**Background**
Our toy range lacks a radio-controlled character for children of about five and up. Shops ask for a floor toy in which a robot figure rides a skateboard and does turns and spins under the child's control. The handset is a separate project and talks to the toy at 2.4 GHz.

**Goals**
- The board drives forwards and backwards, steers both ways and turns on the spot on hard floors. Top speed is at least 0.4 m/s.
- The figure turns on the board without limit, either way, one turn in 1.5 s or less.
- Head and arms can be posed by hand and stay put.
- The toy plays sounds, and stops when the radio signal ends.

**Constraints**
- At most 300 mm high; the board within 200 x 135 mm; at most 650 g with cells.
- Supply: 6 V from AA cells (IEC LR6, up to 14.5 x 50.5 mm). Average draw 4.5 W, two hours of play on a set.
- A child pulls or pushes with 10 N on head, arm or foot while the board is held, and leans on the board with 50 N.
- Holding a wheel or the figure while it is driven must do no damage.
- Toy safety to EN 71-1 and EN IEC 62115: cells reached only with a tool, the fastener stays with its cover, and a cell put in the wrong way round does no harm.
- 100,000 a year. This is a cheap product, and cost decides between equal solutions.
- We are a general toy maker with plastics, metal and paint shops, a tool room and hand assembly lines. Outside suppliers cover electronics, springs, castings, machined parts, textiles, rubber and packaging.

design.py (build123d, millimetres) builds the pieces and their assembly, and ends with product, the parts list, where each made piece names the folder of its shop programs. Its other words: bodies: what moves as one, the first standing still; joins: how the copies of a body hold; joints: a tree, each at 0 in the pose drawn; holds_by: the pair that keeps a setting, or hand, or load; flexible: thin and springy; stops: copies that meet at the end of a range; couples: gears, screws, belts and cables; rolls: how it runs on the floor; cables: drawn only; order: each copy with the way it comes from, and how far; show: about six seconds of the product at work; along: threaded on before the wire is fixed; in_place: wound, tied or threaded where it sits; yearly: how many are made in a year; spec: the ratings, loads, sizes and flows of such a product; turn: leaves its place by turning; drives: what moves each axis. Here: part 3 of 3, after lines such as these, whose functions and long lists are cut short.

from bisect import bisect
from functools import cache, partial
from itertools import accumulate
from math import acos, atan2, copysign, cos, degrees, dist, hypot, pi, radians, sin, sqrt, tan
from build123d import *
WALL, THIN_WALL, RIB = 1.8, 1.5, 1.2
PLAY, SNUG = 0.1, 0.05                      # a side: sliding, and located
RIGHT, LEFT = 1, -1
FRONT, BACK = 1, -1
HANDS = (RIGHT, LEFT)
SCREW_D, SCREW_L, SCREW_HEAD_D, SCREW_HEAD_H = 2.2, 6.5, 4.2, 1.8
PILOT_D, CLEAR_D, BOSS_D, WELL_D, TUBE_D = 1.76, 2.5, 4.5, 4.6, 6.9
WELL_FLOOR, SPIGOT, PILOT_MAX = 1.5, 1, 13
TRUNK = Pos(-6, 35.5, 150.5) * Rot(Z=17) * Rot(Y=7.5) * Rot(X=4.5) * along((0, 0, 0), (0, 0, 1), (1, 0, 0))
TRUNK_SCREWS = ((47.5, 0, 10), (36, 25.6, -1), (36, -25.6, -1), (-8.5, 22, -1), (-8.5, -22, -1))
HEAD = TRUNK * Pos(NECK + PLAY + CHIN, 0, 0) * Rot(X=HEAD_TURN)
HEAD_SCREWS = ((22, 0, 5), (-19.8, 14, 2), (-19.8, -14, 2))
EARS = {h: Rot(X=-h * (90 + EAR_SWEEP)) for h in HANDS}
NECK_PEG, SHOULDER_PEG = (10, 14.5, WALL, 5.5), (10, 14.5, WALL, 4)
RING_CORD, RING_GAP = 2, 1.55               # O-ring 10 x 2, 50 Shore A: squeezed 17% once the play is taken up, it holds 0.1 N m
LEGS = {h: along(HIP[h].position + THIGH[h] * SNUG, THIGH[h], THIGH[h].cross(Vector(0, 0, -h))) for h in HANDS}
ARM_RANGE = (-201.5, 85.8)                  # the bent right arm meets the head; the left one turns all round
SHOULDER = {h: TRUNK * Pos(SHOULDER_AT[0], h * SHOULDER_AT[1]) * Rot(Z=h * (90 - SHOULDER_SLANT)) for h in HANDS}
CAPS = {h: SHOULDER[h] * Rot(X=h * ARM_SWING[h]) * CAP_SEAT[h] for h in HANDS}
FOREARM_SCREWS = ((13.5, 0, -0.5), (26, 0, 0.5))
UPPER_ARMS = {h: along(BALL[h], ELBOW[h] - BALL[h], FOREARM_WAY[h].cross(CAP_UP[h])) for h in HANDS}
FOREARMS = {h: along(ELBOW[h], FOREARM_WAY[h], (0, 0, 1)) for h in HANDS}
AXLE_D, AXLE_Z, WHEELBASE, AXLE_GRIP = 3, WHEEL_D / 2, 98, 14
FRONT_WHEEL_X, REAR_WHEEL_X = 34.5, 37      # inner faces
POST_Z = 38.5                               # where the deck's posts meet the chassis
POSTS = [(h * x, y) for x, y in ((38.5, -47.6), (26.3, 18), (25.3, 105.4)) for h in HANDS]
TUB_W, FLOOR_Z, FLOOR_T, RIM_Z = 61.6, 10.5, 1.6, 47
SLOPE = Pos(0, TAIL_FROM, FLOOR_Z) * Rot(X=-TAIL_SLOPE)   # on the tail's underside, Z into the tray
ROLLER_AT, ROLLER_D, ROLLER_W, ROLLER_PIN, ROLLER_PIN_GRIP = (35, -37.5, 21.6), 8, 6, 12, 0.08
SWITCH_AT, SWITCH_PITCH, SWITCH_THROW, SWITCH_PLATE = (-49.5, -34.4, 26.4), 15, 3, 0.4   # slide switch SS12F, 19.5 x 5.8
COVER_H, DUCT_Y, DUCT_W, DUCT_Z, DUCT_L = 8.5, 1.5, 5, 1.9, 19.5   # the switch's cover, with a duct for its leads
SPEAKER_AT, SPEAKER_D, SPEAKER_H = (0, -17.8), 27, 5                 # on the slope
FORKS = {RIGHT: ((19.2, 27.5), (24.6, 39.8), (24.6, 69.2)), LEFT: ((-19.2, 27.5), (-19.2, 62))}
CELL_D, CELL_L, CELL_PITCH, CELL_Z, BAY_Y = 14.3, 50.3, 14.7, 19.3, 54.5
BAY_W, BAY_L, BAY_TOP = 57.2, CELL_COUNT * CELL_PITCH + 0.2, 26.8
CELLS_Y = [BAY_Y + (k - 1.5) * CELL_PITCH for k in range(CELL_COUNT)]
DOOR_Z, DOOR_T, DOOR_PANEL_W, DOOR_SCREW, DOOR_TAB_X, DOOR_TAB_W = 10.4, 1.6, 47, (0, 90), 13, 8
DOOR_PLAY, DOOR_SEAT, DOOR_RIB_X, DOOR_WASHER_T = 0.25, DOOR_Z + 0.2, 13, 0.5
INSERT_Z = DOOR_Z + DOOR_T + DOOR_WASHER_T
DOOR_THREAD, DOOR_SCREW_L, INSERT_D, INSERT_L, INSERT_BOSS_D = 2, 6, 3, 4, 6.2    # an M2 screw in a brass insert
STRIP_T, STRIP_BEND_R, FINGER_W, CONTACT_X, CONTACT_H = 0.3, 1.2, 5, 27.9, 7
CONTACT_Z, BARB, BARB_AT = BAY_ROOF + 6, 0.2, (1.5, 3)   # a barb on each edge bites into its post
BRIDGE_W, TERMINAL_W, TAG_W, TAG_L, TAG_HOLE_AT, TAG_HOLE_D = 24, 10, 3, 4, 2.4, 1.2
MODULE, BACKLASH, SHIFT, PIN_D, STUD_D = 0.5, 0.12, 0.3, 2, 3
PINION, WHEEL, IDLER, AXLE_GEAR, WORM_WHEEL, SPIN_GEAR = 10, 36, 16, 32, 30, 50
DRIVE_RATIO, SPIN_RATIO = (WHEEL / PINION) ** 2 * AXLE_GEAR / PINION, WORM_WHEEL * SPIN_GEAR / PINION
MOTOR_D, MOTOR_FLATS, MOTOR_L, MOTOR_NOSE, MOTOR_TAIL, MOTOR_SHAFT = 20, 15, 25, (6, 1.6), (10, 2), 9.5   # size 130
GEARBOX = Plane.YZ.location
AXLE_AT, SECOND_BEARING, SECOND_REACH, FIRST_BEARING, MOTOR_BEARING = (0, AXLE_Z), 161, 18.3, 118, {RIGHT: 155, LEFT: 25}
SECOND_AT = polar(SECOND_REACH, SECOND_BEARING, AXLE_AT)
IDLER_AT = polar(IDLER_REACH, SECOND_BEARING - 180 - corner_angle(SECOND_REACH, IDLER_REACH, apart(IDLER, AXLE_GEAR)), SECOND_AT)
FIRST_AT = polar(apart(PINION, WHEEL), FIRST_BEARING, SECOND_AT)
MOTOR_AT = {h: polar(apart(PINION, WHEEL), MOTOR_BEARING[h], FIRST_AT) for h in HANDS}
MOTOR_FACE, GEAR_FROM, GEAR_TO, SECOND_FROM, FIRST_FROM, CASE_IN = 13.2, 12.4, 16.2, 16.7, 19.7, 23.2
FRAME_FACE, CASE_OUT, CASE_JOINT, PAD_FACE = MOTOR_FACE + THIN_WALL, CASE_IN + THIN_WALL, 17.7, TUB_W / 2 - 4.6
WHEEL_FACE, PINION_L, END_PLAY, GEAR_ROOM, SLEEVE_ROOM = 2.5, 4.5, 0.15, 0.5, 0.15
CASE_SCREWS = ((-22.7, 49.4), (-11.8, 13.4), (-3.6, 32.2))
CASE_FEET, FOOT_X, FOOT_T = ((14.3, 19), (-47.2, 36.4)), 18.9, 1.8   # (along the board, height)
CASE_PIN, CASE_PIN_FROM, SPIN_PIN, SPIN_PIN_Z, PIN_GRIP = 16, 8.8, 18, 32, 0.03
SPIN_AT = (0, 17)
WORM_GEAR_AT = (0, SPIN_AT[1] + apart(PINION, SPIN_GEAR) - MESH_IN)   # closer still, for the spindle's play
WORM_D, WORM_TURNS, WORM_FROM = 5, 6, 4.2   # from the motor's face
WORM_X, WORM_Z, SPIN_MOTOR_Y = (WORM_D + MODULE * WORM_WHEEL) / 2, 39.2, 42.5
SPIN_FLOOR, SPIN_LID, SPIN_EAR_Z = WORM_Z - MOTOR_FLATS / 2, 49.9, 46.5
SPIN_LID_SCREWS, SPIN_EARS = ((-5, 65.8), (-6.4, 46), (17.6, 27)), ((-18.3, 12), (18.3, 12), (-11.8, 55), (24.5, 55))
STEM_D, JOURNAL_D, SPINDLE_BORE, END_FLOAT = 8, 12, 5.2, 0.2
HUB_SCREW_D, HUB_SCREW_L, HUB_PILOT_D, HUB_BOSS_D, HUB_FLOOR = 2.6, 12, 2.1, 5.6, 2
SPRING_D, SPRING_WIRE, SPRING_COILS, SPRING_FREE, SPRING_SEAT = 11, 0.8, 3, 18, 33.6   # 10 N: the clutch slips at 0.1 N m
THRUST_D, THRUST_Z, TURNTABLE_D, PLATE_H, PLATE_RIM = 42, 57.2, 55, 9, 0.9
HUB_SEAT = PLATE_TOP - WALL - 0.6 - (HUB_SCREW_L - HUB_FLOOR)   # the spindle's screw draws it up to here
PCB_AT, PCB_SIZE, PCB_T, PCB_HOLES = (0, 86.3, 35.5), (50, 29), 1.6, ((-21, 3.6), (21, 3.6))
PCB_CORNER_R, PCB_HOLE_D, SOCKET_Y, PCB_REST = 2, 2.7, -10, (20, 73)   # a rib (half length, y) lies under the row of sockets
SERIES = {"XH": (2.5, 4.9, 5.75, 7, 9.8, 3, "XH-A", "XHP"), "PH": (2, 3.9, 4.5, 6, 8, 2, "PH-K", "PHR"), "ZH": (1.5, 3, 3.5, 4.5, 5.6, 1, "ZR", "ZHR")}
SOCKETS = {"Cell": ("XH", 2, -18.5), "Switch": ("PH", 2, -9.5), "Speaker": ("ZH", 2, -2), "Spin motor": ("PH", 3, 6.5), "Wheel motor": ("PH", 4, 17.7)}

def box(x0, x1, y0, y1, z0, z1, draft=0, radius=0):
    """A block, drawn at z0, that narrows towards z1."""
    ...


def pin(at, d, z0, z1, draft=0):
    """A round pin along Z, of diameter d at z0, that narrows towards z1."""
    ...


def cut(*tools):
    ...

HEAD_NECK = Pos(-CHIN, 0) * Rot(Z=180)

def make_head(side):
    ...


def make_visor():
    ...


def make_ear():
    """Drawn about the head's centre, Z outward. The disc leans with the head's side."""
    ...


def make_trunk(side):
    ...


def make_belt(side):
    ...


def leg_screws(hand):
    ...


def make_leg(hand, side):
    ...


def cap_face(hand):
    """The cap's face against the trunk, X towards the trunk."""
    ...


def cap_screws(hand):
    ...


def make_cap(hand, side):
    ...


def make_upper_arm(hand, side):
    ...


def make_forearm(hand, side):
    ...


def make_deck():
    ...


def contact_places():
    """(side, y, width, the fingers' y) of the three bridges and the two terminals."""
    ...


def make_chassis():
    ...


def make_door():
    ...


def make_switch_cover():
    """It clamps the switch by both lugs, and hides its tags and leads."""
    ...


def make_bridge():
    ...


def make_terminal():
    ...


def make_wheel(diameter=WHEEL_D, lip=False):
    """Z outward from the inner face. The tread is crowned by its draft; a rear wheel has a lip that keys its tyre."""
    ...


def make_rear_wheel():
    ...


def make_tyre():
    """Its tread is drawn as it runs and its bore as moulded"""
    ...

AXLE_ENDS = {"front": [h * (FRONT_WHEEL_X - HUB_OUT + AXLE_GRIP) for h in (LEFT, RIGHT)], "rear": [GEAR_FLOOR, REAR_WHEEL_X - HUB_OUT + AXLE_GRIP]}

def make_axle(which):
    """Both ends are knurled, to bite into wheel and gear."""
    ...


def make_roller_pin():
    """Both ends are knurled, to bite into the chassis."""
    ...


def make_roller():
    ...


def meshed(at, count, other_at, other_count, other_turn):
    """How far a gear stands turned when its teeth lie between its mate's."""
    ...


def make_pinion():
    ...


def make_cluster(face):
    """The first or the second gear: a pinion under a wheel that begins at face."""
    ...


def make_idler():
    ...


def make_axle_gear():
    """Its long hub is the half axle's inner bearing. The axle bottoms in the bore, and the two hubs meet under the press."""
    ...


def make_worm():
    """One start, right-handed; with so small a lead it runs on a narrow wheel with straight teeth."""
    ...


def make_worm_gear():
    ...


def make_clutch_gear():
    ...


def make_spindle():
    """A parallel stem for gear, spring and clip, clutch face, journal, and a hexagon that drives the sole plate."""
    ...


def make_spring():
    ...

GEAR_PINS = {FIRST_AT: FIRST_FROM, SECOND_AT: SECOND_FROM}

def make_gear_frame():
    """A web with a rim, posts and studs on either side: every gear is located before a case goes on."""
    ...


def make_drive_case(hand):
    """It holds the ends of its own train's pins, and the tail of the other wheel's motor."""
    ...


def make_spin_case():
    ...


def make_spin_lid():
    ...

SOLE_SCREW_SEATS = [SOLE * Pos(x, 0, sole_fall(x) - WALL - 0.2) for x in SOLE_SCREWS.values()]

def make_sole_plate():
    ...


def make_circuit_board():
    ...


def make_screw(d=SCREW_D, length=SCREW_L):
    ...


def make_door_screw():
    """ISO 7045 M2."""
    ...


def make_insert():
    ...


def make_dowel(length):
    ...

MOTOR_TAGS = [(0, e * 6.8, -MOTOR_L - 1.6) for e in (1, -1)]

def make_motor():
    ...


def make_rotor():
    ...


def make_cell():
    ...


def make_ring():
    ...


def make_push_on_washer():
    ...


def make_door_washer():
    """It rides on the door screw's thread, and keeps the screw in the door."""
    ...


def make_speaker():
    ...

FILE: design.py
def make_switch():
    with BuildPart() as switch:
        add([box(-2.9, 2.9, -9.75, 9.75, 0, SWITCH_PLATE, 0, 1), box(-2.9, 2.9, -5.2, 5.2, 0, 4.2), *(box(-0.7, 0.7, y - 0.2, y + 0.2, 4, 6) for y in (-3, 0, 3))])
        cut(*(pin((0, e * SWITCH_PITCH / 2), CLEAR_D, -1, 1) for e in (1, -1)), box(-1.55, 1.55, -1.5 - SWITCH_THROW / 2, 1.5 + SWITCH_THROW / 2, -1, 1),
            box(-2.25, 2.25, -3 - SWITCH_THROW / 2, 3 + SWITCH_THROW / 2, 0.4, 3.6))
    return switch.part

def make_slider():
    with BuildPart() as slider:
        add([box(-1.5, 1.5, -1.5, 1.5, -10, 1), box(-2.2, 2.2, -3, 3, 0.45, 3.55)])
    return slider.part


def connector(name):
    """Half the width and depth of a JST socket, its height, and that with the plug in it."""
    series, poles, _ = SOCKETS[name]
    pitch, ends, depth, height, mated = SERIES[series][:5]
    return ((poles - 1) * pitch + ends) / 2, depth / 2, height, mated


def make_socket(name):
    """With its key slot."""
    w, d, height, _ = connector(name)
    with BuildPart() as socket:
        add(box(-w, w, -d, d, 0, height))
        cut(box(0.53 - w, w - 0.53, 0.53 - d, d - 0.53, 1.2, height + 1), box(-0.55, 0.55, 0, d + 1, 2, height + 1))
    return socket.part


def make_plug(name):
    """With its key."""
    w, d, height, mated = connector(name)
    with BuildPart() as plug:
        add([box(0.515 - w, w - 0.515, 0.515 - d, d - 0.515, 1.2, height + 0.2), box(SNUG - w, w - SNUG, -d, d, height + 0.2, mated),
             box(-0.5, 0.5, 0, d - SNUG, 2.2, height + 0.2)])
    return plug.part


# ---------------------------------------------------------------- where the pieces stand
def screwed(frame, joints):
    """Screws that go in along the frame's +Z, each through a floor that lies under its joint (x, y, z)."""
    return [frame * Pos(x, y, z - WELL_FLOOR) * Rot(X=180) for x, y, z in joints]


def ring_seat(frame, sizes):
    return frame * Pos(PLAY + sizes[2] + RING_GAP / 2, 0) * Rot(Y=90)


def in_gearbox(at, turn=0, hand=RIGHT):
    return GEARBOX * Pos(at) * Rot(Z=turn) * Rot(X=0 if hand == RIGHT else 180)


def on_axle(x, y, hand=RIGHT):
    return Pos(x, y, AXLE_Z) * Rot(Y=90 * hand)


FIRST_TURN, IDLER_TURN = meshed(FIRST_AT, PINION, SECOND_AT, WHEEL, 0), meshed(IDLER_AT, IDLER, SECOND_AT, PINION, 0)
AXLE_TURN = meshed(AXLE_AT, AXLE_GEAR, IDLER_AT, IDLER, IDLER_TURN)
PINION_TURN = {h: meshed(MOTOR_AT[h], PINION, FIRST_AT, WHEEL, FIRST_TURN) for h in HANDS}
WORM_GEAR_TURN = meshed(WORM_GEAR_AT, PINION, SPIN_AT, SPIN_GEAR, 0)
WORM_TURN = 270 + WORM_WHEEL * WORM_GEAR_TURN - 360 * (SPIN_MOTOR_Y - WORM_FROM - WORM_GEAR_AT[1]) / (pi * MODULE)
WHEEL_MOTORS = {h: in_gearbox(MOTOR_AT[h], MOTOR_BEARING[h], h) * Pos(Z=MOTOR_FACE) for h in HANDS}
SPIN_MOTOR = Plane((WORM_X, SPIN_MOTOR_Y, WORM_Z), x_dir=(0, 0, 1), z_dir=(0, -1, 0)).location
SPEAKER = SLOPE * Pos(*SPEAKER_AT, FLOOR_T)
CONTACTS = [Plane((side * CONTACT_X, y, CONTACT_Z), x_dir=(0, -side, 0), z_dir=(-side, 0, 0)).location for side, y, *_ in contact_places()]
PLUGS = {name: Pos(PCB_AT) * Pos(x, SOCKET_Y, PCB_T) for name, (_, _, x) in SOCKETS.items()}
ROLLERS = {h: Pos(h * ROLLER_AT[0], *ROLLER_AT[1:]) * Rot(Y=90) for h in HANDS}


if __name__ == "__main__":
    screw, wheel, rear_wheel, tyre, ear, idler, axle_gear = make_screw(), make_wheel(), make_rear_wheel(), make_tyre(), make_ear(), make_idler(), make_axle_gear()
    bridge, terminal, roller, motor, rotor = make_bridge(), make_terminal(), make_roller(), make_motor(), make_rotor()
    cell, ring, roller_pin, rear_axle, gear_pin = make_cell(), make_ring(), make_roller_pin(), make_axle("rear"), make_dowel(CASE_PIN)
    pinion, first_gear, second_gear = make_pinion(), make_cluster(FIRST_FROM), make_cluster(SECOND_FROM)
    assembly = Compound(children=[
        Location() * make_chassis(),  # Chassis-1
        Location() * make_deck(),  # Deck-1
        *[place * screw for place in screwed(Location(), [(*at, POST_Z) for at in POSTS])],  # Deck screw
        Location() * make_door(),  # Battery door-1
        Pos(*DOOR_SCREW, DOOR_SEAT) * Rot(X=180) * make_door_screw(),  # Door screw-1
        Pos(*DOOR_SCREW, INSERT_Z) * Rot(X=180) * make_insert(),  # Door insert-1
        Pos(*DOOR_SCREW, DOOR_Z + DOOR_T) * make_door_washer(),  # Door screw retainer-1
        *[place * bridge for place in CONTACTS[0:3:2]],  # Contact bridge
        CONTACTS[1] * bridge,  # Left contact bridge-1
        CONTACTS[3] * terminal,  # Contact terminal-1
        CONTACTS[4] * terminal,  # Plus terminal-1
        *[Pos(0, y, CELL_Z) * Rot(Z=180 * k) * Rot(Y=90) * Pos(Z=-CELL_L / 2) * cell for k, y in enumerate(CELLS_Y)],  # Cell
        Pos(PCB_AT) * make_circuit_board(),  # Receiver board-1
        *[Pos(PCB_AT) * Pos(x, y, PCB_T) * screw for x, y in PCB_HOLES],  # Board screw
        PLUGS["Cell"] * make_socket("Cell"),  # Cell socket-1
        PLUGS["Cell"] * make_plug("Cell"),  # Cell plug-1
        PLUGS["Switch"] * make_socket("Switch"),  # Switch socket-1
        PLUGS["Switch"] * make_plug("Switch"),  # Switch plug-1
        PLUGS["Speaker"] * make_socket("Speaker"),  # Speaker socket-1
        PLUGS["Speaker"] * make_plug("Speaker"),  # Speaker plug-1
        PLUGS["Spin motor"] * make_socket("Spin motor"),  # Spin motor socket-1
        PLUGS["Spin motor"] * make_plug("Spin motor"),  # Spin motor plug-1
        PLUGS["Wheel motor"] * make_socket("Wheel motor"),  # Wheel motor socket-1
        PLUGS["Wheel motor"] * make_plug("Wheel motor"),  # Wheel motor plug-1
        SPEAKER * make_speaker(),  # Speaker-1
        Pos(SWITCH_AT) * make_switch(),  # Switch-1
        Pos(SWITCH_AT) * Pos(0, SWITCH_THROW / 2) * make_slider(),  # Switch slider-1
        Pos(SWITCH_AT) * make_switch_cover(),  # Switch cover-1
        Pos(SWITCH_AT) * Pos(0, SWITCH_PITCH / 2, SWITCH_PLATE + WELL_FLOOR) * screw,  # Switch screw-1
        *[place * roller for place in ROLLERS.values()],  # Tail roller
        *[place * Pos(Z=-ROLLER_PIN / 2) * roller_pin for place in ROLLERS.values()],  # Roller pin
        on_axle(AXLE_ENDS["front"][0], WHEELBASE) * make_axle("front"),  # Front axle-1
        *[on_axle(h * AXLE_ENDS["rear"][0], 0, h) * rear_axle for h in HANDS],  # Rear axle
        *[on_axle(h * FRONT_WHEEL_X, WHEELBASE, h) * wheel for h in HANDS],  # Front wheel
        *[on_axle(h * REAR_WHEEL_X, 0, h) * rear_wheel for h in HANDS],  # Rear wheel
        *[on_axle(h * REAR_WHEEL_X, 0, h) * tyre for h in HANDS],  # Tyre

        GEARBOX * make_gear_frame(),  # Gear frame-1
        GEARBOX * make_drive_case(RIGHT),  # Right gear case-1
        GEARBOX * make_drive_case(LEFT),  # Left gear case-1
        *[in_gearbox(at, 0, h) * Pos(Z=CASE_JOINT + WELL_FLOOR) * screw for h in HANDS for at in CASE_SCREWS],  # Case screw
        *[Pos(h * FOOT_X, y, z + FOOT_T) * screw for h in HANDS for y, z in CASE_FEET],  # Foot screw
        *[in_gearbox(at, 0, h) * Pos(Z=CASE_PIN_FROM) * gear_pin for h in HANDS for at in GEAR_PINS],  # Gear pin
        *[place * motor for place in WHEEL_MOTORS.values()],  # Wheel motor
        *[place * rotor for place in WHEEL_MOTORS.values()],  # Wheel motor shaft
        *[in_gearbox(MOTOR_AT[h], PINION_TURN[h], h) * Pos(Z=MOTOR_FACE + MOTOR_SHAFT - PINION_L) * pinion for h in HANDS],  # Pinion
        *[in_gearbox(FIRST_AT, FIRST_TURN, h) * first_gear for h in HANDS],  # First gear
        *[in_gearbox(SECOND_AT, 0, h) * second_gear for h in HANDS],  # Second gear
        *[in_gearbox(IDLER_AT, IDLER_TURN, h) * idler for h in HANDS],  # Idler
        *[in_gearbox(AXLE_AT, AXLE_TURN, h) * axle_gear for h in HANDS],  # Axle gear

        Location() * make_spin_case(),  # Spin case-1
        Location() * make_spin_lid(),  # Spin lid-1
        *[Pos(*at, SPIN_LID + THIN_WALL) * screw for at in SPIN_LID_SCREWS],  # Lid screw
        *[place * screw for place in screwed(Location(), [(*at, SPIN_EAR_Z) for at in SPIN_EARS])],  # Spin case screw
        SPIN_MOTOR * motor,  # Spin motor-1
        SPIN_MOTOR * rotor,  # Spin motor shaft-1
        SPIN_MOTOR * Pos(Z=WORM_FROM) * Rot(Z=WORM_TURN) * make_worm(),  # Worm-1
        Pos(*WORM_GEAR_AT, SPIN_PIN_Z) * make_dowel(SPIN_PIN),  # Worm gear pin-1
        Pos(WORM_GEAR_AT) * Rot(Z=WORM_GEAR_TURN) * make_worm_gear(),  # Worm gear-1
        Pos(SPIN_AT) * make_clutch_gear(),  # Clutch gear-1
        Pos(*SPIN_AT, SPRING_SEAT) * make_spring(),  # Clutch spring-1
        Pos(*SPIN_AT, SPRING_SEAT) * make_push_on_washer(),  # Push-on washer-1
        Pos(SPIN_AT) * make_spindle(),  # Spindle-1
        Pos(*SPIN_AT, HUB_SEAT - HUB_FLOOR) * Rot(X=180) * make_screw(HUB_SCREW_D, HUB_SCREW_L),  # Spindle screw-1
        Location() * make_sole_plate(),  # Sole plate-1
        *[seat * Rot(X=180) * screw for seat in SOLE_SCREW_SEATS],  # Sole screw

        LEGS[RIGHT] * make_leg(RIGHT, FRONT),  # Right leg front-1
        LEGS[RIGHT] * make_leg(RIGHT, BACK),  # Right leg back-1
        *[place * screw for place in screwed(LEGS[RIGHT], leg_screws(RIGHT))],  # Right leg screw
        LEGS[LEFT] * make_leg(LEFT, FRONT),  # Left leg front-1
        LEGS[LEFT] * make_leg(LEFT, BACK),  # Left leg back-1
        *[place * screw for place in screwed(LEGS[LEFT], leg_screws(LEFT))],  # Left leg screw
        TRUNK * make_trunk(FRONT),  # Trunk front-1
        TRUNK * make_trunk(BACK),  # Trunk back-1
        *[place * screw for place in screwed(TRUNK, TRUNK_SCREWS)],  # Trunk screw
        TRUNK * make_belt(FRONT),  # Waistband front-1
        TRUNK * make_belt(BACK),  # Waistband back-1
        HEAD * make_head(FRONT),  # Head front-1
        HEAD * make_head(BACK),  # Head back-1
        *[place * screw for place in screwed(HEAD, HEAD_SCREWS)],  # Head screw
        HEAD * make_visor(),  # Visor-1
        *[HEAD * EARS[h] * ear for h in HANDS],  # Ear
        ring_seat(HEAD * HEAD_NECK, NECK_PEG) * ring,  # Neck friction ring-1
        *[ring_seat(CAPS[h] * cap_face(h), SHOULDER_PEG) * ring for h in HANDS],  # Shoulder friction ring
        CAPS[RIGHT] * make_cap(RIGHT, FRONT),  # Right shoulder front-1
        CAPS[RIGHT] * make_cap(RIGHT, BACK),  # Right shoulder back-1
        CAPS[LEFT] * make_cap(LEFT, FRONT),  # Left shoulder front-1
        CAPS[LEFT] * make_cap(LEFT, BACK),  # Left shoulder back-1
        *[place * screw for h in HANDS for place in screwed(CAPS[h], cap_screws(h))],  # Shoulder screw
        UPPER_ARMS[RIGHT] * make_upper_arm(RIGHT, FRONT),  # Right upper arm front-1
        UPPER_ARMS[RIGHT] * make_upper_arm(RIGHT, BACK),  # Right upper arm back-1
        UPPER_ARMS[LEFT] * make_upper_arm(LEFT, FRONT),  # Left upper arm front-1
        UPPER_ARMS[LEFT] * make_upper_arm(LEFT, BACK),  # Left upper arm back-1
        FOREARMS[RIGHT] * make_forearm(RIGHT, FRONT),  # Right forearm front-1
        FOREARMS[RIGHT] * make_forearm(RIGHT, BACK),  # Right forearm back-1
        *[place * screw for place in screwed(FOREARMS[RIGHT], FOREARM_SCREWS)],  # Right forearm screw
        FOREARMS[LEFT] * make_forearm(LEFT, FRONT),  # Left forearm front-1
        FOREARMS[LEFT] * make_forearm(LEFT, BACK),  # Left forearm back-1
        *[place * screw for place in screwed(FOREARMS[LEFT], FOREARM_SCREWS)],  # Left forearm screw
    ])


# ---------------------------------------------------------------- the product
WHITE, BLUE, BLACK, ORANGE, NATURAL = "white plastic", "#2f86e0 plastic", "black plastic", "#ee7a1c plastic", "#ece7d6 plastic"
POM, NYLON = "acetal (POM)", "PA6"
X, Y, UP, DOWN = [1, 0, 0], [0, 1, 0], [0, 0, 1], [0, 0, -1]
SIDES = {RIGHT: "Right", LEFT: "Left"}
MOTOR = "brushed DC motor 130 size 6 V 0.4 A, 1.2 A stalled, knurled shaft, with 100 nF"


def made(name, finish, material="ABS", **more):
    return {name: {"folder": name.lower().replace(" ", "_"), "material": material, "finish": finish, **more}}


def halves(name, finish):
    return made(f"{name} front", finish) | made(f"{name} back", finish)


def copies(name, count, first=1):
    return [f"{name}-{k}" for k in range(first, first + count)]


def pair(name):
    return [f"{name} front-1", f"{name} back-1"]


def xyz(vector):
    return [round(v, 4) for v in vector]


def pull(frame, side=FRONT):
    return xyz(frame.z_axis.direction * side)


def hinge(name, moves, frame, on="board", **more):
    """A hinge about the frame's Z."""
    return {"name": name, "type": "hinge", "on": on, "moves": moves, "at": xyz(frame.position), "axis": pull(frame), **more}


def geared(follows, drive, ratio, *between):
    return {"follows": follows, "drive": drive, "ratio": ratio, "between": list(between)}


def put(what, way=None, travel=40):
    what = [what] if isinstance(what, str) else what
    return {"put": what, "from": way, "travel": travel} if way else {"put": what}


def group(name, *steps):
    return {"group": name, "steps": list(steps)}


def closed(name, frame, screws):
    """The steps that shut a limb's two shells and screw them together."""
    return [put(f"{name} back-1", pull(frame, BACK), 60), put(screws, pull(frame, BACK), 50)]


def arm(hand, k):
    side = SIDES[hand]
    return group(f"{side} arm", put(f"{side} upper arm front-1"), put(f"{side} upper arm back-1", pull(UPPER_ARMS[hand], BACK)),
                 put(f"{side} shoulder front-1", pull(CAPS[hand])), *closed(f"{side} shoulder", CAPS[hand], f"Shoulder screw-{k}"),
                 put(f"{side} forearm front-1", pull(FOREARMS[hand])), *closed(f"{side} forearm", FOREARMS[hand], copies(f"{side} forearm screw", 2)),
                 {"put": [f"Shoulder friction ring-{k}"], "in_place": "opened"})


def leg(hand):
    name = f"{SIDES[hand]} leg"
    return group(name, put(f"{name} front-1"), *closed(name, LEGS[hand], copies(f"{name} screw", len(leg_screws(hand)))))


def half_axle(hand, k):
    return group(f"{SIDES[hand]} wheel", put(f"Rear wheel-{k}"), put(f"Tyre-{k}", [hand, 0, 0], 25), put(f"Rear axle-{k}", [-hand, 0, 0], 20))


def load_face(hand, k):
    """The steps on one face of the gear frame, which lies that face up: the other wheel's motor, this wheel's train, and the case."""
    way = [hand, 0, 0]
    return [put(f"@wheel motor {3 - k}", way, 45), *(put(f"{gear}-{k}", way, 25) for gear in ("Axle gear", "Idler", "Second gear", "First gear")),
            put(f"{SIDES[hand]} gear case-1", way, 25), put(copies("Case screw", 3, 3 * k - 2), way, 20)]


def train(hand, k):
    """The bodies, joints and couples between one rear wheel and its motor."""
    side = SIDES[hand].lower()
    stages = [("wheel", "Axle gear", AXLE_AT, GEAR_TO, None), ("idler", "Idler", IDLER_AT, GEAR_FROM, AXLE_GEAR / IDLER),
              ("second gear", "Second gear", SECOND_AT, SECOND_FROM, IDLER / PINION), ("first gear", "First gear", FIRST_AT, FIRST_FROM, WHEEL / PINION),
              ("rotor", "Pinion", MOTOR_AT[hand], MOTOR_FACE, WHEEL / PINION)]
    riders = {"wheel": ("Rear axle", "Rear wheel", "Tyre"), "rotor": ("Wheel motor shaft",)}
    return {"bodies": {f"{side} {name}": [f"{part}-{k}" for part in (*riders.get(name, ()), gear)] for name, gear, *_ in stages},
            "joints": [hinge(f"{side} {name}", f"{side} {name}", in_gearbox(at) * Pos(Z=hand * z)) for name, _, at, z, _ in stages],
            "couples": [geared(f"{side} {b[0]}", f"{side} {a[0]}", -b[4], f"{b[1]}-{k}", f"{a[1]}-{k}") for a, b in zip(stages, stages[1:])]}


def lead(name, pole, finish, *points):
    """A lead from one pole of a plug, up out of it and through the points."""
    series, poles, _ = SOCKETS[name]
    start = (PLUGS[name] * Pos((pole - (poles + 1) / 2) * SERIES[series][0], 0, SERIES[series][4])).position
    way = [start, *map(Vector, points)]
    headings = [Vector(UP), *((b - a).normalized() + (c - b).normalized() for a, b, c in zip(way, way[1:], way[2:])), way[-1] - way[-2]]
    return {"d": 1, "finish": finish, "through": [["board", xyz(point), xyz(heading_.normalized())] for point, heading_ in zip(way, headings)]}


def aft(hand, across_, up):
    """The way of one of four leads along a side of the tub: through the forks, past the deck's post, and into the gap beside the wheel drive."""
    forks = [(x + across_ * 0.53, y + run, 33.5 + up * 0.53) for x, y in FORKS[hand][::-1] for run in (2, -2)]
    return [*forks, *((hand * x + across_ * 0.53, y, z + up * 0.53) for x, y, z in ((19.2, 16, 35), (27, 2, 40), (27, -8, 41)))]


def off_board(across_, up):
    """The same on the right, where the leads first drop over the board's edge into the fork."""
    x = FORKS[RIGHT][-1][0] + across_ * 0.53
    return [(x, 75.2 - up * 0.5, 44.5), (x, 70 - up * 0.5, 36.2 + up * 0.3), *aft(RIGHT, across_, up)[1:]]


def from_notch(hand, e):
    """The end of a wheel motor's lead: in at the frame's notch, and round the motor's tail to its tag."""
    return [(WHEEL_MOTORS[hand] * Pos(x, e * y, -MOTOR_L - 1.4)).position for x, y in ((11, 0.55), (7.4, 0.6), (5, 4), (0, 6.8))]


RED = "red plastic"
TRAINS = [train(h, k) for k, h in enumerate(HANDS, 1)]
TAGS = [(place * Pos(0, CONTACT_H + TAG_HOLE_AT, 0)).position for place in CONTACTS[3:]]
SPIN_TAGS = [(SPIN_MOTOR * Pos(tag)).position for tag in MOTOR_TAGS]
LEADS = [
    lead("Cell", 1, RED, (-22, 76.4, 50.5), (-25, 76.5, 46.5), TAGS[1]),
    lead("Cell", 2, BLACK, (-18.5, 72.5, 50.3), (-22.5, 62, 47.5), (-23.5, 40, 45), TAGS[0]),
    *(lead("Switch", pole, BLACK, (-11.5 + e, 72, 48.8), *aft(LEFT, e, 1), (-26.5 + e * 0.53, -27, 38),
           *(Vector(SWITCH_AT) + (u, DUCT_Y - e * v / 2, 5.6) for u, v in ((DUCT_L + 1.5, 1.1), (DUCT_L - 2, 1.1), (6, 1.1), (2.5, 1.1), (0, 3))))
      for pole, e in ((1, -1), (2, 1))),
    *(lead("Speaker", pole, finish, (-4 + e, 73.5, 46.5), (-14 + e, 71, 41), *aft(LEFT, e, -1), (-26.8 + e * 0.53, -26, 29), (-25, -34.5 - e, 24.6 + e * 0.6),
           (SPEAKER * Pos(-16, -2 * e, 4.2)).position, (SPEAKER * Pos(-10, -2 * e, 3.2)).position) for pole, e, finish in ((1, -1, RED), (2, 1, BLACK))),
    # The spin motor hangs under the deck: its leads make a loop of 80 over the board, so that it is plugged in with the deck held above the chassis
    *(lead("Spin motor", pole, finish, (6.5 + 3 * e, 79.5, 49), (4 + e, 89 + e, 49), (-5, 94 + e, 48.5), (-14 - e, 89, 47), (-5, 84 - e, 47),
           (tag.X * 0.2 + 1.5, 81 - e, 50.2), (tag.X * 0.2 + 2, 74, 50.2), (tag.X, 71.8, 44), tag)
      for pole, e, finish, tag in zip((1, 3), (-0.6, 0.6), (RED, BLACK), SPIN_TAGS)),
    *(lead("Wheel motor", pole, finish, (19.5 + e, 77.5, 50 - e * 0.5), *off_board(e, -1), (26.9 + e * 0.53, -38, 45), (23, -45 - e * 0.53, 48),
           (-8, -43.5 - e * 0.53, 48), *from_notch(RIGHT, e)) for pole, e, finish in ((1, -1, RED), (2, 1, BLACK))),
    *(lead("Wheel motor", pole, finish, (21.5 + e, 75.5, 48.5), *off_board(e, 1)[:-2], (21 + e * 0.53, 4, 39), (16 + e * 0.53, 0.5, 44),
           *from_notch(LEFT, e)) for pole, e, finish in ((3, -1, RED), (4, 1, BLACK))),
]
SCREWS = ("Deck", "Switch", "Board", "Case", "Foot", "Lid", "Spin case", "Sole", "Trunk", "Head", "Shoulder",
          "Right leg", "Left leg", "Right forearm", "Left forearm")
CONTACT_COPIES = [*copies("Contact bridge", 2), "Left contact bridge-1", "Contact terminal-1", "Plus terminal-1"]
SWITCH = "slide switch SS12F 50 V 0.5 A"
ARMS = {h: [*(copy for part in ("shoulder", "upper arm", "forearm") for copy in pair(f"{SIDES[h]} {part}")),
            *copies(f"{SIDES[h]} forearm screw", 2), f"Shoulder screw-{k}", f"Shoulder friction ring-{k}"] for k, h in enumerate(HANDS, 1)}

product = {
    "name": "Radio-controlled",
    "yearly": 100000,
    "pieces": {
        **made("Chassis", BLACK), **made("Deck", BLUE), **made("Battery door", BLACK), **made("Sole plate", BLACK),
        **made("Front wheel", ORANGE), **made("Rear wheel", ORANGE), **made("Tyre", ORANGE, "TPE"), **made("Tail roller", WHITE, POM),
        **made("Front axle", "nickel", "cold-heading steel C10C"), **made("Rear axle", "nickel", "cold-heading steel C10C"),
        **made("Roller pin", "nickel", "cold-heading steel C10C"),
        **made("Contact bridge", "nickel", "spring steel", flexible=True), **made("Left contact bridge", "nickel", "spring steel", flexible=True),
        **made("Contact terminal", "nickel", "spring steel", flexible=True), **made("Plus terminal", "nickel", "spring steel", flexible=True),
        **made("Receiver board", "green plastic", "FR4"), **made("Switch cover", BLACK),
        **made("Gear frame", NATURAL), **made("Right gear case", NATURAL), **made("Left gear case", NATURAL),
        **made("Spin case", NATURAL), **made("Spin lid", NATURAL),
        **made("Pinion", WHITE, POM), **made("First gear", NATURAL, NYLON), **made("Second gear", WHITE, POM), **made("Idler", NATURAL, NYLON),
        **made("Axle gear", WHITE, POM), **made("Worm", WHITE, POM), **made("Worm gear", NATURAL, NYLON),
        **made("Clutch gear", WHITE, POM), **made("Spindle", NATURAL, NYLON), **made("Clutch spring", "steel", "spring steel"),
        **halves("Trunk", WHITE), **halves("Waistband", "silver paint"), **halves("Head", WHITE), **made("Visor", BLACK), **made("Ear", BLUE),
        **{name: piece for side in SIDES.values() for part, finish in (("leg", WHITE), ("shoulder", BLUE), ("upper arm", WHITE), ("forearm", BLUE))
           for name, piece in halves(f"{side} {part}", finish).items()},
        **{f"{place} screw": {"bought": f"TAPPING {SCREW_D}x{SCREW_L}"} for place in SCREWS},
        "Spindle screw": {"bought": f"TAPPING {HUB_SCREW_D}x{HUB_SCREW_L}"},
        "Door screw": {"bought": f"ISO7045 M{DOOR_THREAD}x{DOOR_SCREW_L}"},
        "Door insert": {"bought": f"INSERT M{DOOR_THREAD}x{INSERT_L}"},
        "Door screw retainer": {"bought": f"nylon retaining washer for a {DOOR_THREAD} mm screw", "material": NYLON, "finish": NATURAL},
        "Gear pin": {"bought": f"ISO2338 {PIN_D}x{CASE_PIN}"},
        "Worm gear pin": {"bought": f"ISO2338 {PIN_D}x{SPIN_PIN}"},
        "Push-on washer": {"bought": f"push-on retaining clip for an {STEM_D} mm shaft", "material": "spring steel", "finish": "blackened steel", "flexible": True},
        **{f"{joint} friction ring": {"bought": f"ORING {NECK_PEG[0]}x{RING_CORD}"} for joint in ("Neck", "Shoulder")},
        **{f"{drive} motor": {"bought": MOTOR, "material": "steel", "finish": "zinc steel", "grams": 16} for drive in ("Wheel", "Spin")},
        **{f"{drive} motor shaft": {"bought": MOTOR, "material": "steel", "finish": "steel", "grams": 0.9} for drive in ("Wheel", "Spin")},
        "Cell": {"bought": "CELL AA", "grams": 23},
        "Speaker": {"bought": "speaker 27 mm 32 ohm 0.25 W with foam gasket", "material": "steel", "finish": "zinc steel", "grams": 5},
        "Switch": {"bought": SWITCH, "material": "steel", "finish": "blackened steel", "grams": 1},
        "Switch slider": {"bought": SWITCH, "material": POM, "finish": BLACK, "grams": 0.2},
        **{f"{name} socket": {"bought": f"socket JST B{poles}B-{SERIES[series][6]} {SERIES[series][5]} A", "material": NYLON, "finish": NATURAL, "grams": 0.1}
           for name, (series, poles, _) in SOCKETS.items()},
        **{f"{name} plug": {"bought": f"plug JST {SERIES[series][7]}-{poles} {SERIES[series][5]} A", "material": NYLON, "finish": WHITE, "grams": 0.1}
           for name, (series, poles, _) in SOCKETS.items()},
    },
    "bodies": {
        "board": [],
        "figure": ["Spindle-1", "Spindle screw-1", "Clutch gear-1", "Clutch spring-1", "Push-on washer-1", "Sole plate-1", *copies("Sole screw", 2),
                   *pair("Right leg"), *copies("Right leg screw", 2), *pair("Left leg"), *copies("Left leg screw", 3),
                   *pair("Trunk"), *copies("Trunk screw", 5), *pair("Waistband")],
        "head": [*pair("Head"), *copies("Head screw", 3), "Visor-1", *copies("Ear", 2), "Neck friction ring-1"],
        "right arm": ARMS[RIGHT], "left arm": ARMS[LEFT],
        "front wheels": ["Front axle-1", *copies("Front wheel", 2)],
        **TRAINS[0]["bodies"], **TRAINS[1]["bodies"],
        "spin rotor": ["Spin motor shaft-1", "Worm-1"], "worm gear": ["Worm gear-1"],
        "right roller": ["Tail roller-1"], "left roller": ["Tail roller-2"], "slider": ["Switch slider-1"],
    },
    "joins": [
        *([copy, "Chassis-1", "press"] for copy in (*CONTACT_COPIES, *copies("Roller pin", 2), "Door insert-1")),
        *([pin_copy, "Gear frame-1", "press"] for pin_copy in copies("Gear pin", 4)), ["Worm gear pin-1", "Spin case-1", "press"],
        *([f"Pinion-{k}", f"Wheel motor shaft-{k}", "press"] for k in (1, 2)), ["Worm-1", "Spin motor shaft-1", "press"],
        ["Push-on washer-1", "Spindle-1", "clamp"], ["Spindle-1", "Sole plate-1", "press"],
        *([copy, "Front axle-1", "press"] for copy in copies("Front wheel", 2)),
        *([f"{part}-{k}", f"Rear axle-{k}", "press"] for k in (1, 2) for part in ("Rear wheel", "Axle gear")),
        *([f"Tyre-{k}", f"Rear wheel-{k}", "snap"] for k in (1, 2)),
        *([f"{name} socket-1", "Receiver board-1", "solder"] for name in SOCKETS),
        *([f"{name} plug-1", f"{name} socket-1", "press"] for name in SOCKETS),   # held by the plug's own detent
        ["Visor-1", "Head front-1", "glue"], *([copy, "Head back-1", "glue"] for copy in copies("Ear", 2)),
        ["Waistband front-1", "Trunk front-1", "glue"], ["Waistband back-1", "Trunk back-1", "glue"],
        *([*pair(f"{side} upper arm"), "glue"] for side in SIDES.values()),
    ],
    "joints": [
        hinge("spin", "figure", Pos(*SPIN_AT, THRUST_Z)),
        hinge("neck", "head", HEAD * HEAD_NECK * Rot(Y=-90), "figure", holds_by=["Neck friction ring-1", "Trunk front-1"]),
        hinge("right shoulder", "right arm", SHOULDER[RIGHT] * Rot(Y=90), "figure", range=list(ARM_RANGE), holds_by=["Shoulder friction ring-1", "Trunk front-1"]),
        hinge("left shoulder", "left arm", SHOULDER[LEFT] * Rot(Y=90), "figure", holds_by=["Shoulder friction ring-2", "Trunk front-1"]),
        hinge("front wheels", "front wheels", on_axle(0, WHEELBASE)),
        *TRAINS[0]["joints"], *TRAINS[1]["joints"],
        hinge("worm gear", "worm gear", Pos(*WORM_GEAR_AT, WORM_Z)),
        hinge("spin rotor", "spin rotor", SPIN_MOTOR),
        *(hinge(f"{SIDES[h].lower()} roller", f"{SIDES[h].lower()} roller", ROLLERS[h]) for h in HANDS),
        {"name": "switch", "type": "slide", "on": "board", "moves": "slider", "at": list(SWITCH_AT), "axis": Y, "range": [-SWITCH_THROW, 0],
         "holds_by": ["Switch slider-1", "Switch-1"]},
    ],
    "stops": [*({"joint": "switch", "at": at, "between": ["Switch slider-1", "Switch-1"]} for at in (-SWITCH_THROW, 0)),
              *({"joint": "right shoulder", "at": at, "between": [f"Right forearm {half}-1", "Head back-1"]} for at, half in zip(ARM_RANGE, ("back", "front")))],
    "couples": [
        *TRAINS[0]["couples"], *TRAINS[1]["couples"],
        geared("worm gear", "spin", -SPIN_GEAR / PINION, "Worm gear-1", "Clutch gear-1"),
        geared("spin rotor", "worm gear", WORM_WHEEL, "Worm-1", "Worm gear-1"),
    ],
    # The motors give 1.2 mN m at 9000 rpm; stalled, through cells and driver, 3.3 mN m. The spurs pass 80%, the worm train 43%; the spin's clutch slips at its peak
    # The rear wheels run together for travel and against each other to spin the board
    "drives": [*({"joint": f"{SIDES[h].lower()} wheel", "by": [f"Wheel motor-{k}", f"Wheel motor shaft-{k}"], "rated": 0.04, "peak": 0.11, "speed": round(54000 / DRIVE_RATIO)}
                 for k, h in enumerate(HANDS, 1)),
               {"joint": "spin", "by": ["Spin motor-1", "Spin motor shaft-1"], "rated": 0.06, "peak": 0.1, "speed": round(54000 / SPIN_RATIO)}],
    "rolls": {"along": Y, "wheels": [["right wheel", "Tyre-1"], ["left wheel", "Tyre-2"], ["front wheels", "Front wheel-1"]]},
    # Supply: four AA cells, 6 V, 1.3 A at the motors' rating and 2.4 A as all three start, through a 1.5 A resettable fuse and a 4 A MOSFET.
    # The slide switch, the only stop, carries just that MOSFET's gate current (0.06 mA); opened, it cuts both rails.
    # 6 V rail: two DRV8847, one bridge for each motor (0.2 A on a level floor, 0.4 A at its rating, 0.9 A stalled). A shunt of 0.15 ohm limits each bridge
    # to 1 A, and the controller reads it: over 0.55 A for a second it stops that motor until the button is let go, five seconds at least.
    # 3.3 V rail: a low-drop regulator, 0.1 A, for controller, radio and speaker.
    # A pair of leads runs from the board to each of: cells (24 AWG), switch, speaker, spin motor, right and left wheel motor (26 AWG).
    "cables": LEADS,
    "order": [
        put("Chassis-1"), put("Door insert-1", DOWN, 10),
        put(CONTACT_COPIES, UP),
        *(group(f"roller {k}", put(f"Tail roller-{k}"), put(f"Roller pin-{k}", X, 15)) for k in (1, 2)),
        put("@roller 1", DOWN, 20), put("@roller 2", DOWN, 20),
        put(["Switch-1", "Switch slider-1"], UP), put("Switch cover-1", UP), put("Switch screw-1", UP),
        put("Speaker-1", UP),
        *(group(f"wheel motor {k}", put([f"Wheel motor-{k}", f"Wheel motor shaft-{k}"]), put(f"Pinion-{k}", [h, 0, 0], 10)) for k, h in enumerate(HANDS, 1)),
        group("wheel drive", put("Gear frame-1"), put(copies("Gear pin", 2), X, 25), put(copies("Gear pin", 2, 3), [-1, 0, 0], 25), *load_face(RIGHT, 1), *load_face(LEFT, 2)),
        put("@wheel drive", UP, 60), put(copies("Foot screw", 4), UP, 50),
        # Each half axle is pressed in until it bottoms in its gear; the far bearing pad of the chassis takes the force
        half_axle(RIGHT, 1), put("@Right wheel", X, 50), half_axle(LEFT, 2), put("@Left wheel", [-1, 0, 0], 50),
        group("front axle", put("Front wheel-1"), put("Front axle-1", [-1, 0, 0], 20)),
        put("@front axle", X, 90), put("Front wheel-2", [-1, 0, 0], 20),
        group("receiver", put("Receiver board-1"), put([f"{name} socket-1" for name in SOCKETS], UP, 10)),
        put("@receiver", UP), put(copies("Board screw", 2), UP), put([f"{name} plug-1" for name in SOCKETS if name != "Spin motor"], UP, 20),

        group("head", put("Head front-1"), put("Visor-1", pull(HEAD), 20), *closed("Head", HEAD, copies("Head screw", 3)),
              *(put(f"Ear-{k}", pull(HEAD * EARS[h]), 15) for k, h in enumerate(HANDS, 1)), {"put": ["Neck friction ring-1"], "in_place": "opened"}),
        arm(RIGHT, 1), arm(LEFT, 2), leg(RIGHT), leg(LEFT),
        # The trunk's front shell lies in a nest that carries the limbs until the back shell is screwed on; the rings go on greased
        group("figure", put("Trunk front-1"), *(put(limb, pull(TRUNK, BACK), 90) for limb in ("@head", "@Right arm", "@Left arm", "@Right leg", "@Left leg")),
              *closed("Trunk", TRUNK, copies("Trunk screw", 5)), put("Waistband front-1", pull(TRUNK), 60), put("Waistband back-1", pull(TRUNK, BACK), 60),
              put("Sole plate-1", DOWN, 20), put(copies("Sole screw", 2), DOWN, 20)),

        group("clutch", put("Spindle-1"), put("Clutch gear-1", DOWN, 25), put("Clutch spring-1", DOWN, 25), put("Push-on washer-1", DOWN, 10)),
        group("spin motor", put(["Spin motor-1", "Spin motor shaft-1"]), put("Worm-1", [0, -1, 0], 10)),
        group("spin drive", put("Spin case-1"), put("Worm gear pin-1", UP, 25), put("@spin motor", UP, 25), put("Worm gear-1", UP, 25),
              put("@clutch", UP, 25), put("Spin lid-1", UP, 25), put(copies("Lid screw", 3), UP, 15)),
        group("deck", put("Deck-1"), put("@spin drive", DOWN), put(copies("Spin case screw", len(SPIN_EARS)), DOWN, 25)),
        put("Spin motor plug-1", UP, 20), put("@deck", UP), put(copies("Deck screw", 6), DOWN, 45),
        put("@figure", UP, 20), put("Spindle screw-1", DOWN, 60),
        *(put(cell_copy, DOWN, 25) for cell_copy in copies("Cell", 4)),

        # The screw is run through the door and its retainer first, and goes in with them
        put("Door screw retainer-1", DOWN, 10),
        {"put": ["Battery door-1"], "turn": {"at": [0, BAY_Y - BAY_L / 2 - 1, FLOOR_Z + FLOOR_T], "axis": X, "angle": -20}, "from": [0, 0.8, -0.6], "travel": 15},
        put("Door screw-1", DOWN, 10),
    ],
    "show": [{"move": {"roll": 300}, "seconds": 1.2, "steady": True},
             {"move": {"roll": 450, "spin": 360}, "seconds": 1.5, "steady": True},
             {"move": {"neck": -40, "right shoulder": 60, "left shoulder": -50}, "seconds": 1},
             {"move": {"roll": 0, "spin": 0}, "seconds": 1.6, "steady": True},
             {"move": {"neck": 0, "right shoulder": 0, "left shoulder": 0}, "seconds": 0.7}],
    "spec": {"size": [None, None, 270], "grams": 510, "volts": 6, "watts": 4.5, "run_hours": 2,
             # A child's hand: on an arm, on the head and on the free foot while the board is held, and leaning on the deck
             "loads": [{"joint": "right shoulder", "newtons": 10}, {"on": "Left forearm front-1", "newtons": 10, "way": DOWN},
                       {"on": "Head back-1", "newtons": 10, "way": Y}, {"on": "Left leg front-1", "newtons": 10, "way": UP},
                       {"on": "Deck-1", "newtons": 50, "way": DOWN}]},
}
